We've been asked to supply the starter gear for a four-stroke engine that goes into small watercraft. It sits on the crankshaft behind the flywheel, in engine oil, always in mesh with the starter's idler. It needs a one-way clutch: the starter turns the engine through it, then the engine runs away and the gear stands still. We'd make 30,000 a year, and I want the works cost under 30 euros. It mustn't weigh more than 1.75 kg.

The engine around it is fixed. The crank journal is 32 mm f6 with an oil hole in it; at its shoulder a fillet swells it to 37 mm, gone 7 mm up. The flywheel's face is 31.5 mm above that shoulder, at the bottom of a 100 mm H7 recess, with six M8 bolts on a 90 mm circle. The idler is module 2, 20 degrees, and the ratio calls for 72 straight teeth on our side. Its teeth cover 13 to 24 mm above the shoulder. Cranking runs up to 400 rpm, with peaks of 150 Nm at the compression strokes. The clutch has to catch at once from any position. Idle is 1,600 rpm, and by then nothing in the clutch should still be rubbing hard, because the engine goes on to 8,000. Now and then an engine kicks back. Reckon with 450 Nm, and nothing should slip or dent.

You know our shop: forging, gear cutting, turning and grinding, with some press work. Two things to watch. Our outside grinder has a big wheel that needs a clear run at the work, and we have nobody to spare for fitting parts by hand.

# The design

**What the brief comes down to**

Heights are from the crankshaft's shoulder. The peak of 150 Nm puts 150 / 0.072 = 2,080 N on the teeth, and a kickback of 450 Nm puts 6,250 N there. The clutch must grip in oil, where hard steel may offer a friction of only 0.06. It must hold at 400 rpm and be clear of the gear's side by 1,600. All of it fits into 31.5 mm.

**Choosing how to grip and let go**

1. **Sprags between two round tracks.** The alternative is rollers on ramps. A roller of the same size needs its ramp and spring beside it, about 16 mm of a 194 mm circle, so about 12 fit. Twenty sprags fit. With 12, contact pressure rises by √(20/12) = 1.29, to about 4,800 MPa at 450 Nm. I take 4,000 MPa as the limit for hardened line contacts. Plain round tracks are also cheaper to grind than ramps.

2. **The sprags travel with the flywheel.** The outer race bolts to the flywheel, and the inner track is the hub of the gear. Once the engine runs, the sprags spin and their own weight can tip them off the hub. If they stayed with the standing gear, they would rub on a 70 mm track at 29 m/s at 8,000 rpm.

3. **Tracks of 53.3 and 70 mm.** The gap is 8.35 mm. Head and foot of each sprag are arcs of 4.3 mm radius on centres 0.43 mm apart. The line between the contacts leans 2.7° from the hub's radius at first touch and about 3.2° at most. Friction of 0.06 holds up to 3.4°, so the sprag should wedge; with so little to spare, friction in the engine's oil has to be measured.

4. **Sprags 11 mm long.** At 150 Nm the lean is about 3°, and each sprag carries 150 / (20 × 0.02665 × tan 3°) = 5.4 kN. That gives about 2,200 MPa on the hub. At 450 Nm it is 15 kN and 3,700 MPa. Sprags of 9 mm would reach 4,080 MPa.

5. **A garter spring stands them up.** It bears about 2 mm to one side of each foot, so it rocks every sprag until both tracks are touched. There is no free travel. Its 180 mm free length is stretched to 205 mm. I estimate that the sprags tip off at about 1,000 rpm. Tipped by 15°, a heel rests on the outer track and the foot is 0.08 mm off the hub.

**Getting a ground track inside a dished gear**

6. **A dished gear.** The race fills the space above the web, yet the teeth must meet the idler beside it. The web therefore runs under the race and the rim rises outside it, with 10.5 mm wide teeth at 13 to 23.5 mm. Teeth 7 mm wide would reach about 1,000 MPa at 450 Nm, near their static limit. The web is 4 mm thick; doubling its flat part would add about 0.15 kg and break the mass limit.

7. **Hub and gear are two forgings.** One forging would save a joint, but the rim would stand round the track and our big wheel would cut into it. The hub is ground alone. The gear then slips on a 54 mm pilot with 0.02 mm of play, and ten 4 mm rivets on a 67 mm circle carry the torque. Their shear is 150 / (0.0335 × 10 × 12.6 mm²) = 36 MPa. A press fit could distort the finished track.

8. **Both are induction hardened** on teeth and track only. The gear is C45. The hub is 50CrMo4, quenched and tempered first: at 450 Nm the sprags press on it with 20 × 15 kN / (π × 53.3 × 11 mm²) = 163 MPa, which puts about 570 MPa round its bore. Untreated C45 yields at about 350 MPa, this steel at about 700. The hub's flange isn't hardened further.

**Keeping twenty sprags in order**

9. **A wire cage.** One 1.5 mm wire runs up and down between the sprags. Its bows snap over a side ring below and a retainer above, so the set is handled as one piece. With the hub out, the bars cradle the feet at about 52 mm across. The hub's nose is 50.3 mm, so its cone enters and spreads them without hand fitting.

10. **The retainer ties the cage to the race.** Six spring tabs press on the outer track with 0.1 mm of grip. They turn the cage with the race but slip when the sprags roll under load. Its rim lies in a 1 mm deep recess under the flywheel.

**Flywheel, journal and oil**

11. **The race** is 18CrNiMo7-6, whose core is stronger than that of the cheaper 16MnCr5, 100 mm h6 outside and 16 mm high, with six M8 threads right through. Case hardening gives a hard track over a tough core, and masking keeps the threads soft. At 150 Nm the sprags put 20 × 5.4 / 2π = 17 kN of hoop tension in it. About 108 mm² is left beside a bolt hole, so the average stress is 160 MPa.

12. **A bronze bush**, 16 mm long, runs on the journal with 0.065 to 0.08 mm of play. It spans the height of the teeth, so their side load doesn't tilt the gear. Oil leaves along a way in its bore, crosses the hub's end in two grooves and runs down to the sprags. The hub has 0.5 mm of end float.

**How each piece is made**

- Gear: forge, turn, hob, drill, harden the teeth, grind the bore. The hob needs free run-out on both sides.
- Hub: forge, quench and temper, turn, mill the grooves, drill, harden the track; grind track, pilot, flange and seat in one holding.
- Race: forge, turn, drill and tap, case harden; grind track, outside and face in one holding.
- Sprags, 600,000 a year: cut from round 100Cr6 wire, trim through a profile die, slot, harden, tumble, sort by height. Grinding at even 0.15 euros each would take 3 of the 30 euros, so they aren't ground. The profile must then be one section along its length.
- Cage: bend soft, harden and temper, tumble.
- Side ring: pierce and blank in one compound die, tumble, phosphate.
- Retainer: press from annealed strip, pierce and trim, harden to a spring temper, tumble, phosphate.
- Bush: turn from bronze tube, broach the oil way, tin.
- Bought: rivets and garter spring. Bolts, flywheel and crankshaft belong to the engine.

**Putting it together**

1. Slip the gear on the hub, set the rivets, press in the bush.
2. Snap the cage into the side ring and put in the sprags from outside, all facing one way.
3. Stretch the garter spring into their slots and snap on the retainer.
4. Push this set into the race until the rim seats.
5. Oil it and lower it over the hub's cone, twisting in the free direction.
6. Check that it locks one way and runs free the other.

**Against the brief**

- Journal, fillet, flywheel and idler: met. The hub's relief round the fillet is 39 mm wide and 8 mm deep, and the race's top lies at 31.5 mm. With the float included, the teeth just fill the idler's 13 to 24 mm.
- 150 Nm: met by calculation for a single peak; not yet shown for repeated ones. Sprags 2,200 MPa against 4,000, rivets 36 MPa, race 160 MPa on average, teeth 2,080 / (10.5 × 2 × 0.43) = about 230 MPa in bending, with 0.43 as the form factor for 72 teeth. Every start repeats the peaks, so fatigue at the race's threaded holes and the tooth roots has to be worked out.
- 450 Nm kickback: missed for the whole unit. The sprags reach 3,700 MPa against 4,000 if all twenty share alike; about 17% more load on one uses that up, so the spread left by sorting must be calculated. The rivets see 107 MPa, and the teeth reach 6,250 / (10.5 × 2 × 0.43) = about 690 MPa. The weak spots are the race beside its bolt holes, where only 1 mm of wall stands outside the thread, and the hub's bore. The race's hoop tension of 20 × 15 / 2π = 48 kN averages 440 MPa beside a hole and peaks higher at its edge, so I still expect local yielding there. Hub and race have dearer steels with a stronger core for this, but whether these stop the yielding in both has to be worked out and then tested at 450 Nm. If they don't, the race needs blind threads over a full ring of steel, and the hub a harder temper; neither is in the model yet. The six bolts must hold 450 / 0.045 = 10 kN by friction; their grade is to be asked of the buyer.
- Catching at once: met; every sprag is sprung against both tracks.
- Grip at 400 rpm, clear by 1,600: to be tested; the estimate is about 1,000 rpm.
- 8,000 rpm: to be tested, after sums for the garter spring's stretch and the bush's heating.
- Clear run for the grinding wheel: met; the hub is ground before the gear goes on.
- No fitting by hand: met only in part. No piece is filed or adjusted at assembly, but placing twenty sprags and a garter spring in each clutch is hand work until a loading fixture is made.
- Mass: met, 1.69 kg against 1.75.
- 30,000 a year: the forgings, dies and wire bending suit it; machine hours are still to be planned.
- Cost: not costed; the sum against 30 euros is due before release. Unground sprags, plain round tracks and local hardening serve it; the dearer steels of hub and race count against it.
- Still open: off the engine only the sprags' friction holds the clutch on the hub, so a knock can shake it off. A shipping clip must hold the two together; the model has none.

design.py (build123d, millimetres) builds the pieces and their assembly, and ends with product, the parts list, where each made piece names the folder of its shop programs. Its other words: bodies: what moves as one, the first standing still; joins: how the copies of a body hold; joints: a tree, each at 0 in the pose drawn; flexible: thin and springy; stops: copies that meet at the end of a range; order: each copy with the way it comes from, and how far; show: about six seconds of the product at work; stands: false if it is held, hung or bolted down; spins: how it spins; hosted: borne by the machine named in part_of; bends: pressed aside as the other moves; part_of: the larger machine; in_place: wound, tied or threaded where it sits; yearly: how many are made in a year; spec: the ratings, loads, sizes and flows of such a product.

FILE: design.py
"""Starter driven gear with a sprag one-way clutch, flywheel side up.

Turned counter-clockwise, the gear wedges the sprags and takes the outer race along.
When the race runs ahead, the sprags skate on the hub; at speed they tip against their spring and lift off.
"""

from math import acos, asin, cos, degrees, radians, sin, tan

from build123d import *


# Gear: riveted to the hub's flange in place of one forging, since the shop's wheel can't reach a track inside the dish
module, teeth, pressure_angle, root_fillet = 2, 72, 20, 0.5
tip_d = module * (teeth + 2)
rim_top, web_top, rim_d, dish_d, edge_break = 17, 7.5, 130, 114, 0.3  # heights are from its boss
tooth_width, web, backlash = 10.5, 4, 0.15  # with the end float, the teeth just fill the idler's height
well_d, well_depth = 76, web_top - web  # room for rivet heads and cage round the hub
boss_d, back_flat_d, back_rim_d = 82, 118, 128  # the back follows the dish
rim_bottom, web_bottom = rim_top - tooth_width, web_top - web

# Rivets: they carry the torque from gear to hub, and the pilot centres the two
rivets, rivet_d, rivet_hole_d, rivet_circle = 10, 4, 4.1, 67
rivet_head_d, rivet_head = 7, 2.4
pilot_d, pilot_play, pilot_chamfer = 54, 0.02, 0.5  # a slip fit, which leaves track and seat as ground
hub_flange_z, hub_flange = 2.5, 4
gear_z = hub_flange_z + hub_flange

# Outer race: its outside, ground with the track, is the 100 h6 pilot for the flywheel's 100 H7 recess; six M8 x 1.25 bolts hold it there
race_d, track_d, race_chamfer = 100, 70, 0.5
race_height, race_z = 16, gear_z + web_top + 1.5  # clear of the web through all the gear's end float
recess_d, recess_depth = 76.5, 1
mouth_chamfer = 0.8  # leads the retainer's tabs into the track, and clears their bend
bolts, bolt_d, bolt_pitch, bolt_circle, countersink_d = 6, 8, 1.25, 90, 8.4

# Hub: its outside is the inner track, and its ends are the thrust faces
hub_d = 53.3
end_float = 0.5  # under the flywheel
hub_top, pilot_top = race_z + race_height - end_float, gear_z + web
lead_in, lead_in_angle = 1.5, 30  # the cone that spreads the sprags as the hub goes in
track_top, track_bottom = hub_top - lead_in / tan(radians(lead_in_angle)), pilot_top + 1
thrust_d, shoulder_r = 50, 0.4
relief_d, relief_depth = 39, 8  # clear of the crankshaft's fillet
seat_d, seat_chamfer = 35, 0.6
groove_r, groove_depth = 5, 1  # 6 wide at the face

# Bush: once pressed in, its bore runs on the engine's 32 mm f6 crankshaft journal
bore_d, bush_length, bush_z, bush_chamfer = 32, 16, gear_z + 6, 0.4
bush_grip = 0.05  # interference, by which the bore closes too
oil_gap = 0.04  # with the journal's f6, the running play is 0.065 to 0.08
oil_way_width, oil_way_depth = 4, 0.5  # along the bore, under one of the hub's grooves
bush_bore_d = bore_d + oil_gap + bush_grip

# Retainer: pressed soft, then hardened to a spring temper
sheet, bend_r = 0.6, 0.8
flange_d, step = 75, 2.3
flange_play, tab_grip = 0.3, 0.1  # radial, in the outer track; the tabs spring back all of it
tabs, tab_d, tab_width = 6, 74, 7.4
notch_root_d, notch_r, notch_flare = 66.2, 1.2, 30
opening_d, lobes, lobe_tip_d, lobe_r = 58.4, 10, 54, 5
catch_r, barb = 2, 0.6  # a catch reaches under each bow of the cage
retainer_z = race_z + race_height - recess_depth - step

# Sprag: 100Cr6 wire, trimmed cold to its profile in place of drawn profile wire
sprags = 2 * lobes  # one under each lobe and one under each upper bow of the cage
sprag_length, end_play = 11, 0.3
cam_r, corner_r = 4.3, 0.5  # of head and foot
grip_angle = 2.7  # lean of the line between its contacts; all along the cams it stays under the 3.4 at which oiled steel slips
head_end, foot_start, foot_end = 52, 125, 275  # where the cams end; they rise 0.3 in 45 degrees of roll, of which 150 Nm takes 0.06
release_angle, heel_arc = 15, 6  # tipped so far by speed, its heel lies on the outer track and its foot is 0.08 off the hub
slot_width, saddle_r, saddle_angle, saddle_slopes = 2.2, 2, -4, (-25, 45)  # the spring bears beside the foot, and so stands the sprag up
sprag_circle_r = track_d / 2 - cam_r  # the centres of the head cams
sprag_z = retainer_z - end_play - sprag_length

# Side ring: hangs on the cage's lower bows, and carries the sprags
side_ring_d, side_ring_height = 69.6, 2.5  # the outer track keeps its lobes off the hub; its height keeps the sprags out of the bows' curve
side_ring_z = sprag_z - end_play - side_ring_height

# Cage: one wire that runs up and down between the sprags; its bows snap over the catches of retainer and side ring
wire_d, bar_circle_r = 1.5, 28.4
wire_bend_r, split_angle = 2, 2  # the upper bows' corners stay clear of the sprags; so tight, they are bent soft and then hardened
bow_r = bar_circle_r * sin(radians(180 / sprags))  # of the round lower bows
bow_circle_r = bar_circle_r * cos(radians(180 / sprags))  # at the middle of a bow
cage_z = side_ring_z - wire_d / 2  # the lowest point of the wire's centre line
cage_height = retainer_z + sheet + wire_d / 2 - cage_z

# Garter spring: an endless close-wound coil of 0.3 wire, 180 long when free and 205 as fitted, which keeps the sprags on the hub well above cranking speed; drawn as a plain ring
coil_d, spring_d, spring_bite = 2, 65.2, 0.03

# Where the pieces stand about the axis
gear_turn, race_turn, cage_turn = 131, 32, 17
foot_lag = grip_angle - degrees(asin(hub_d / track_d * sin(radians(grip_angle))))  # of a sprag's foot behind its head
sprag_angles = [cage_turn + foot_lag + k * 360 / sprags for k in range(sprags)]


def radial(r, angle, z=0):
    return Vector(r, 0, z).rotate(Axis.Z, angle)


def corners(sketch, *points):
    """The sketch's vertices that lie at these points."""
    return [sketch.vertices().sort_by_distance(point)[0] for point in points]


def flank_point(r, side):
    """On the involute of a tooth gap that is centred on +x."""
    pitch_r, pressure = module * teeth / 2, radians(pressure_angle)
    roll = acos(pitch_r * cos(pressure) / r)
    half_gap = 90 / teeth + degrees(backlash / 2 / pitch_r + tan(roll) - roll - tan(pressure) + pressure)
    return radial(r, side * half_gap)


def make_gear():
    tip_r = tip_d / 2
    root_r, past_r = tip_r - 2.25 * module, tip_r + 0.5
    with BuildSketch() as gap:
        with BuildLine():
            for side in (1, -1):
                ThreePointArc([flank_point(r, side) for r in (root_r, tip_r - module, past_r)])
            ThreePointArc(flank_point(root_r, 1), (root_r, 0), flank_point(root_r, -1))
            Line(flank_point(past_r, 1), flank_point(past_r, -1))
        make_face()
        fillet(gap.vertices().sort_by(Axis.X)[:2], root_fillet)
    with BuildPart() as gear:
        with BuildSketch(Plane.XZ) as section:
            boss = [(pilot_d / 2, 0), (boss_d / 2, 0), (boss_d / 2 + web_bottom, web_bottom)]
            back = [(back_flat_d / 2, web_bottom), (back_rim_d / 2, rim_bottom), (tip_r, rim_bottom)]
            dish = [(tip_r, rim_top), (rim_d / 2, rim_top), (dish_d / 2, web_top)]
            well = [(well_d / 2 + well_depth, web_top), (well_d / 2, web), (pilot_d / 2, web)]
            Polygon(*boss, *back, *dish, *well, align=None)
            chamfer(corners(section, back[-1], dish[0]), edge_break)
            chamfer(corners(section, boss[0]), pilot_chamfer)
        revolve(axis=Axis.Z)
        with BuildSketch():
            with PolarLocations(0, teeth):
                add(gap.sketch)
        extrude(amount=rim_top, mode=Mode.SUBTRACT)
        with PolarLocations(rivet_circle / 2, rivets):
            Hole(rivet_hole_d / 2)
    return gear.part


def make_hub():
    hub_r, pilot_r = hub_d / 2, (pilot_d - pilot_play) / 2
    with BuildPart() as hub:
        with BuildSketch(Plane.XZ) as section:
            back = [(relief_d / 2, 0), (thrust_d / 2, 0), (thrust_d / 2 + hub_flange_z, hub_flange_z)]
            flange = [(boss_d / 2, hub_flange_z), (boss_d / 2, gear_z), (pilot_r, gear_z)]
            track = [(pilot_r, pilot_top), (hub_r, track_bottom), (hub_r, track_top), (hub_r - lead_in, hub_top)]
            seat = [(seat_d / 2, hub_top), (seat_d / 2, relief_depth + (relief_d - seat_d) / 2), (relief_d / 2, relief_depth)]
            Polygon(*back, *flange, *track, *seat, align=None)
            fillet(corners(section, flange[-1]), shoulder_r)
            chamfer(corners(section, *flange[:2]), edge_break)
            chamfer(corners(section, back[0], seat[0]), seat_chamfer)
        revolve(axis=Axis.Z)
        with Locations((0, 0, hub_top - groove_depth + groove_r)):  # two oil grooves across the thrust face
            Cylinder(groove_r, 2 * hub_d, rotation=(0, 90, 0), mode=Mode.SUBTRACT)
        with PolarLocations(rivet_circle / 2, rivets):
            Hole(rivet_hole_d / 2)
    return hub.part


def make_rivet():
    """As set, with a round head on either side of its grip."""
    grip, ball_r = web + hub_flange, (rivet_head_d**2 / 4 + rivet_head**2) / (2 * rivet_head)
    with BuildPart() as rivet:
        with Locations((0, 0, rivet_head - ball_r)):
            Sphere(ball_r)
        split(bisect_by=Plane.XY)
        mirror(about=Plane.XY.offset(-grip / 2))
        Cylinder(rivet_d / 2, grip, align=(Align.CENTER, Align.CENTER, Align.MAX))
    return rivet.part


def make_bush():
    with BuildPart() as bush:
        with BuildSketch():
            Circle((seat_d + bush_grip) / 2)
            Circle(bush_bore_d / 2, mode=Mode.SUBTRACT)
        extrude(amount=bush_length)
        chamfer(bush.edges().filter_by(GeomType.CIRCLE), bush_chamfer)
        Box(bush_bore_d / 2 + oil_way_depth, oil_way_width, bush_length, align=(Align.MIN, Align.CENTER, Align.MIN), mode=Mode.SUBTRACT)
    return bush.part


def make_outer_race():
    floor = race_height - recess_depth
    with BuildPart() as race:
        with BuildSketch(Plane.XZ) as section:
            ring = [(track_d / 2, floor), (track_d / 2, 0), (race_d / 2, 0), (race_d / 2, race_height)]
            Polygon(*ring, (recess_d / 2, race_height), (recess_d / 2, floor), align=None)
            chamfer(corners(section, ring[0]), mouth_chamfer)
            chamfer(corners(section, *ring[1:]), race_chamfer)
        revolve(axis=Axis.Z)
        with Locations((0, 0, race_height)), PolarLocations(bolt_circle / 2, bolts):
            CounterSinkHole(bolt_d / 2, countersink_d / 2, counter_sink_angle=90)
    return race.part


def stepped_section(wall_r, outer_r):
    """Through the retainer: a flat ring, a step whose outside lies at wall_r, and a raised rim."""
    with BuildSketch() as section:
        under = [(hub_d / 2, 0), (wall_r, 0), (wall_r, step), (outer_r, step)]
        over = [(outer_r, step + sheet), (wall_r - sheet, step + sheet), (wall_r - sheet, sheet), (hub_d / 2, sheet)]
        Polygon(*under, *over, align=None)
        fillet(corners(section, under[2], over[2]), bend_r)
        fillet(corners(section, under[1], over[1]), bend_r + sheet)
    return section.sketch


notch_angle = degrees(asin((tab_width / 2 + notch_r) / (notch_root_d / 2 + notch_r)))  # from the middle of its tab


def retainer_form(flange_r, tab_r):
    """The retainer as pressed: the steps of its tabs stand further out than those of its flanges, and grip the race."""
    tab = stepped_section(track_d / 2 + tab_grip, tab_r), -notch_angle, 2 * notch_angle
    flange = stepped_section(track_d / 2 - flange_play, flange_r), notch_angle, 360 / tabs - 2 * notch_angle
    with BuildPart() as form:
        for section, start, arc in (tab, flange):
            with BuildSketch(*[Plane.XZ.rotated((0, 0, start + k * 360 / tabs)) for k in range(tabs)]):
                add(section)
            revolve(axis=Axis.Z, revolution_arc=arc)
    return form.part


def notch_pair():
    """The notches beside the tab on +x: square to the tab, flared toward the flanges."""
    with BuildSketch() as notches:
        with BuildLine():
            root = CenterArc(radial(notch_root_d / 2 + notch_r, notch_angle), notch_r, 90 + notch_flare, 180 - notch_flare)
            Polyline(root @ 1, root @ 1 + radial(tab_width, 0), root @ 0 + radial(tab_width, notch_flare), root @ 0)
        make_face()
        mirror(about=Plane.XZ)
    return notches.sketch


def lobed_opening():
    """The lobes reach between the bows of the cage and key it; the catches reach under the bows."""
    with BuildSketch() as opening:
        Circle(opening_d / 2)
        with PolarLocations(lobe_tip_d / 2 + lobe_r, lobes):
            Circle(lobe_r, mode=Mode.SUBTRACT)
        with PolarLocations(bow_circle_r + wire_d / 2 - barb + catch_r, lobes, start_angle=180 / lobes):
            Circle(catch_r, mode=Mode.SUBTRACT)
    return opening.sketch


def make_retainer():
    form, notches, opening = retainer_form(flange_d / 2, tab_d / 2), notch_pair(), lobed_opening()
    with BuildPart() as retainer:
        add(form)
        with BuildSketch():
            add(opening)
            with PolarLocations(0, tabs):
                add(notches)
        extrude(amount=step + sheet, mode=Mode.SUBTRACT)
    return retainer.part


def make_side_ring():
    opening = lobed_opening()
    with BuildPart() as ring:
        with BuildSketch():
            Circle(side_ring_d / 2)
            add(opening, mode=Mode.SUBTRACT)
        extrude(amount=side_ring_height)
    return ring.part


def on_bow(k, angle):
    """On the k-th lower bow of the cage, so far round from its lowest point."""
    across, high = bow_r * sin(radians(angle)), bow_r * (1 - cos(radians(angle)))
    return Vector(bow_circle_r, across, high).rotate(Axis.Z, k * 360 / lobes)


def make_cage():
    """Round bows at the bottom and flat bows at the top, joined by upright bars; the wire's ends face each other in the first bow."""
    rise = Vector(0, 0, cage_height - bow_r)
    with BuildPart() as cage:
        with BuildLine():
            first = ThreePointArc([on_bow(0, angle) for angle in (split_angle, 45, 90)])
            for k in range(1, lobes + 1):
                left, right = on_bow(k - 1, 90), on_bow(k, -90)
                FilletPolyline(left, left + rise, right + rise, right, radius=wire_bend_r)
                ThreePointArc(right, on_bow(k, -45), on_bow(k, 90 if k < lobes else -split_angle))
        with BuildSketch(Plane(first @ 0, z_dir=first % 0)):
            Circle(wire_d / 2)
        sweep()
    return cage.part


# A sprag's origin is the centre of its head cam, and +x points away from the clutch's axis.
clutch_axis = Vector(-sprag_circle_r, 0)
foot_centre = clutch_axis + radial(hub_d / 2 + cam_r, -foot_lag)
saddle_centre = clutch_axis + radial((spring_d - coil_d) / 2 + spring_bite - saddle_r, saddle_angle)


def sprag_section():
    """Two cams on offset centres. The round foot is wider than the cage's bars stand apart, so they cradle it when the hub is out."""
    with BuildSketch() as section:
        with BuildLine():
            heel = CenterArc(clutch_axis.rotate(Axis.Z, -release_angle), track_d / 2, -release_angle - heel_arc, heel_arc)
            head = CenterArc((0, 0), cam_r, -release_angle, release_angle + head_end)
            foot = CenterArc(foot_centre, cam_r, foot_start, foot_end - foot_start)
            Line(head @ 1, foot @ 0)
            Line(foot @ 1, heel @ 0)
        make_face()
        fillet(corners(section, head @ 1, foot @ 0, foot @ 1, heel @ 0), corner_r)
    return section.sketch


def make_sprag():
    section, reach = sprag_section(), 2 * cam_r
    with BuildPart() as sprag:
        extrude(section, amount=sprag_length, dir=(0, 0, 1))
        with BuildSketch(Plane.XY.offset(sprag_length / 2)):
            with BuildLine():
                ridge = CenterArc(saddle_centre, saddle_r, saddle_slopes[0], saddle_slopes[1] - saddle_slopes[0])
                first, last = ridge @ 0 - (ridge % 0) * reach, ridge @ 1 + (ridge % 1) * reach
                Polyline(ridge @ 1, last, (reach, last.Y), (reach, first.Y), first, ridge @ 0)
            make_face()
        extrude(amount=slot_width / 2, both=True, mode=Mode.SUBTRACT)
    return sprag.part


def make_garter_spring():
    with BuildPart() as spring:
        Torus(spring_d / 2, coil_d / 2)
    return spring.part


if __name__ == "__main__":
    rivet, sprag = make_rivet(), make_sprag()
    assembly = Compound(children=[
        Pos(Z=gear_z) * Rot(Z=gear_turn) * make_gear(),  # Gear-1
        Rot(Z=gear_turn) * make_hub(),  # Hub-1
        *[Pos(Z=pilot_top) * place * rivet for place in PolarLocations(rivet_circle / 2, rivets, gear_turn)],  # Rivet
        Pos(Z=bush_z) * Rot(Z=gear_turn + 180) * make_bush(),  # Bush-1
        Pos(Z=race_z) * Rot(Z=race_turn) * make_outer_race(),  # Outer race-1
        Pos(Z=side_ring_z) * Rot(Z=cage_turn + 180 / lobes) * make_side_ring(),  # Side ring-1
        Pos(Z=cage_z) * Rot(Z=cage_turn) * make_cage(),  # Cage-1
        *[Rot(Z=angle) * Pos(sprag_circle_r, 0, sprag_z) * sprag for angle in sprag_angles],  # Sprag
        Pos(Z=sprag_z + sprag_length / 2) * make_garter_spring(),  # Garter spring-1
        Pos(Z=retainer_z) * Rot(Z=cage_turn) * make_retainer(),  # Retainer-1
    ])

up = [0, 0, 1]
rivet_set = [f"Rivet-{k}" for k in range(1, rivets + 1)]
sprag_set = [(f"Sprag-{k}", f"rock {k}", angle) for k, angle in enumerate(sprag_angles, 1)]  # copy, joint, place
cranking_nm = 150  # at the compression peaks

product = {
    "name": "Starter gear with sprag one-way clutch",
    "yearly": 30000,
    "part_of": "watercraft engine",
    "stands": False,  # it runs on the crankshaft, bolted to the flywheel
    "pieces": {
        "Gear": {"folder": "gear", "material": "steel C45", "finish": "steel"},
        "Hub": {"folder": "hub", "material": "steel 50CrMo4", "finish": "steel"},
        "Rivet": {"bought": f"RIVET {rivet_d}x{web + hub_flange}", "finish": "steel"},
        "Bush": {"folder": "bush", "material": "phosphor bronze", "finish": "tin"},
        "Outer race": {"folder": "outer_race", "material": "case-hardening steel 18CrNiMo7-6", "finish": "steel"},
        "Side ring": {"folder": "side_ring", "material": "steel DC01", "finish": "dark grey phosphate"},
        "Cage": {"folder": "cage", "material": "spring steel", "finish": "steel", "flexible": True},
        "Sprag": {"folder": "sprag", "material": "bearing steel 100Cr6", "finish": "steel"},
        "Garter spring": {"bought": "garter spring, wire 0.3, coil 2, free length 180, initial tension 0.6 N", "material": "spring steel", "finish": "steel", "flexible": True, "grams": 2},
        "Retainer": {"folder": "retainer", "material": "steel C45", "finish": "dark grey phosphate", "flexible": True},  # only its tabs give
    },
    "bodies": {
        "gear": ["Gear-1", "Hub-1", *rivet_set, "Bush-1"],
        "race": ["Outer race-1", "Side ring-1", "Cage-1", "Garter spring-1", "Retainer-1"],
        **{copy: [copy] for copy, _, _ in sprag_set},
    },
    "joins": [
        ["Bush-1", "Hub-1", "press"],
        ["Cage-1", "Side ring-1", "snap"],
        ["Retainer-1", "Cage-1", "snap"],
        ["Retainer-1", "Outer race-1", "clamp"],  # six spring tabs press on the track, and let the cage follow the sprags under load
    ],
    "joints": [
        # The race runs free only counter-clockwise of the gear; the other way the sprags lock it
        # Crankshaft and flywheel keep the two in line; off the engine the clutch draws off the hub
        {"name": "overrun", "type": "hinge", "on": "gear", "moves": "race", "at": [0, 0, race_z], "axis": up, "hosted": True},
        # A sprag has no pin but rolls on its head, and at 150 Nm goes 9 degrees past 0 as the tracks give
        *[{"name": rock, "type": "hinge", "on": "race", "moves": copy, "at": radial(sprag_circle_r, angle, sprag_z), "axis": up, "range": [0, release_angle]}
          for copy, rock, angle in sprag_set],
    ],
    "stops": [{"joint": rock, "at": at, "between": [copy, other]} for copy, rock, _ in sprag_set for at, other in ((0, "Hub-1"), (release_angle, "Outer race-1"))],
    "bends": [["Garter spring-1", copy] for copy, _, _ in sprag_set],
    "spins": {"axis": up, "at": [0, 0, 0]},
    "order": [
        {"put": ["Hub-1"]},
        {"put": ["Gear-1"], "from": up, "travel": 25},
        {"put": rivet_set, "from": up, "travel": 12},
        {"put": ["Bush-1"], "from": up, "travel": 20},
        {"group": "sprag set", "steps": [
            {"put": ["Side ring-1"]},
            {"put": ["Cage-1"], "from": up, "travel": 10},
            *[{"put": [copy], "from": radial(1, angle), "travel": 12} for copy, _, angle in sprag_set],
            {"put": ["Garter spring-1"], "in_place": "opened"},  # stretched over the heads, and let into the slots
            {"put": ["Retainer-1"], "from": up, "travel": 10},
        ]},
        {"group": "clutch", "steps": [{"put": ["Outer race-1"]}, {"put": ["@sprag set"], "from": up, "travel": 20}]},
        {"put": ["@clutch"], "from": up, "travel": 20},  # twisted the free way over the hub's cone
    ],
    "show": [
        {"move": {"spin": 360}, "seconds": 2.5},  # the starter cranks the engine
        {"move": {rock: release_angle for _, rock, _ in sprag_set}, "seconds": 0.4},
        {"move": {"overrun": 720}, "seconds": 2.7},  # the engine runs, and the gear stands
        {"move": {rock: 0 for _, rock, _ in sprag_set}, "seconds": 0.4},
    ],
    "spec": {
        "size": [tip_d, tip_d, race_z + race_height],
        "grams": 1690,
        "mates": [["Outer race-1", f"M{bolt_d}"], ["Outer race-1", f"PCD {bolt_circle}"], ["Outer race-1", f"pilot {race_d} h6"]],
        "loads": [{"on": "Gear-1", "newtons": round(2000 * cranking_nm / (module * teeth)), "way": [0, 1, 0], "at": [module * teeth / 2, 0, gear_z + rim_top - tooth_width / 2]}],
    },
}
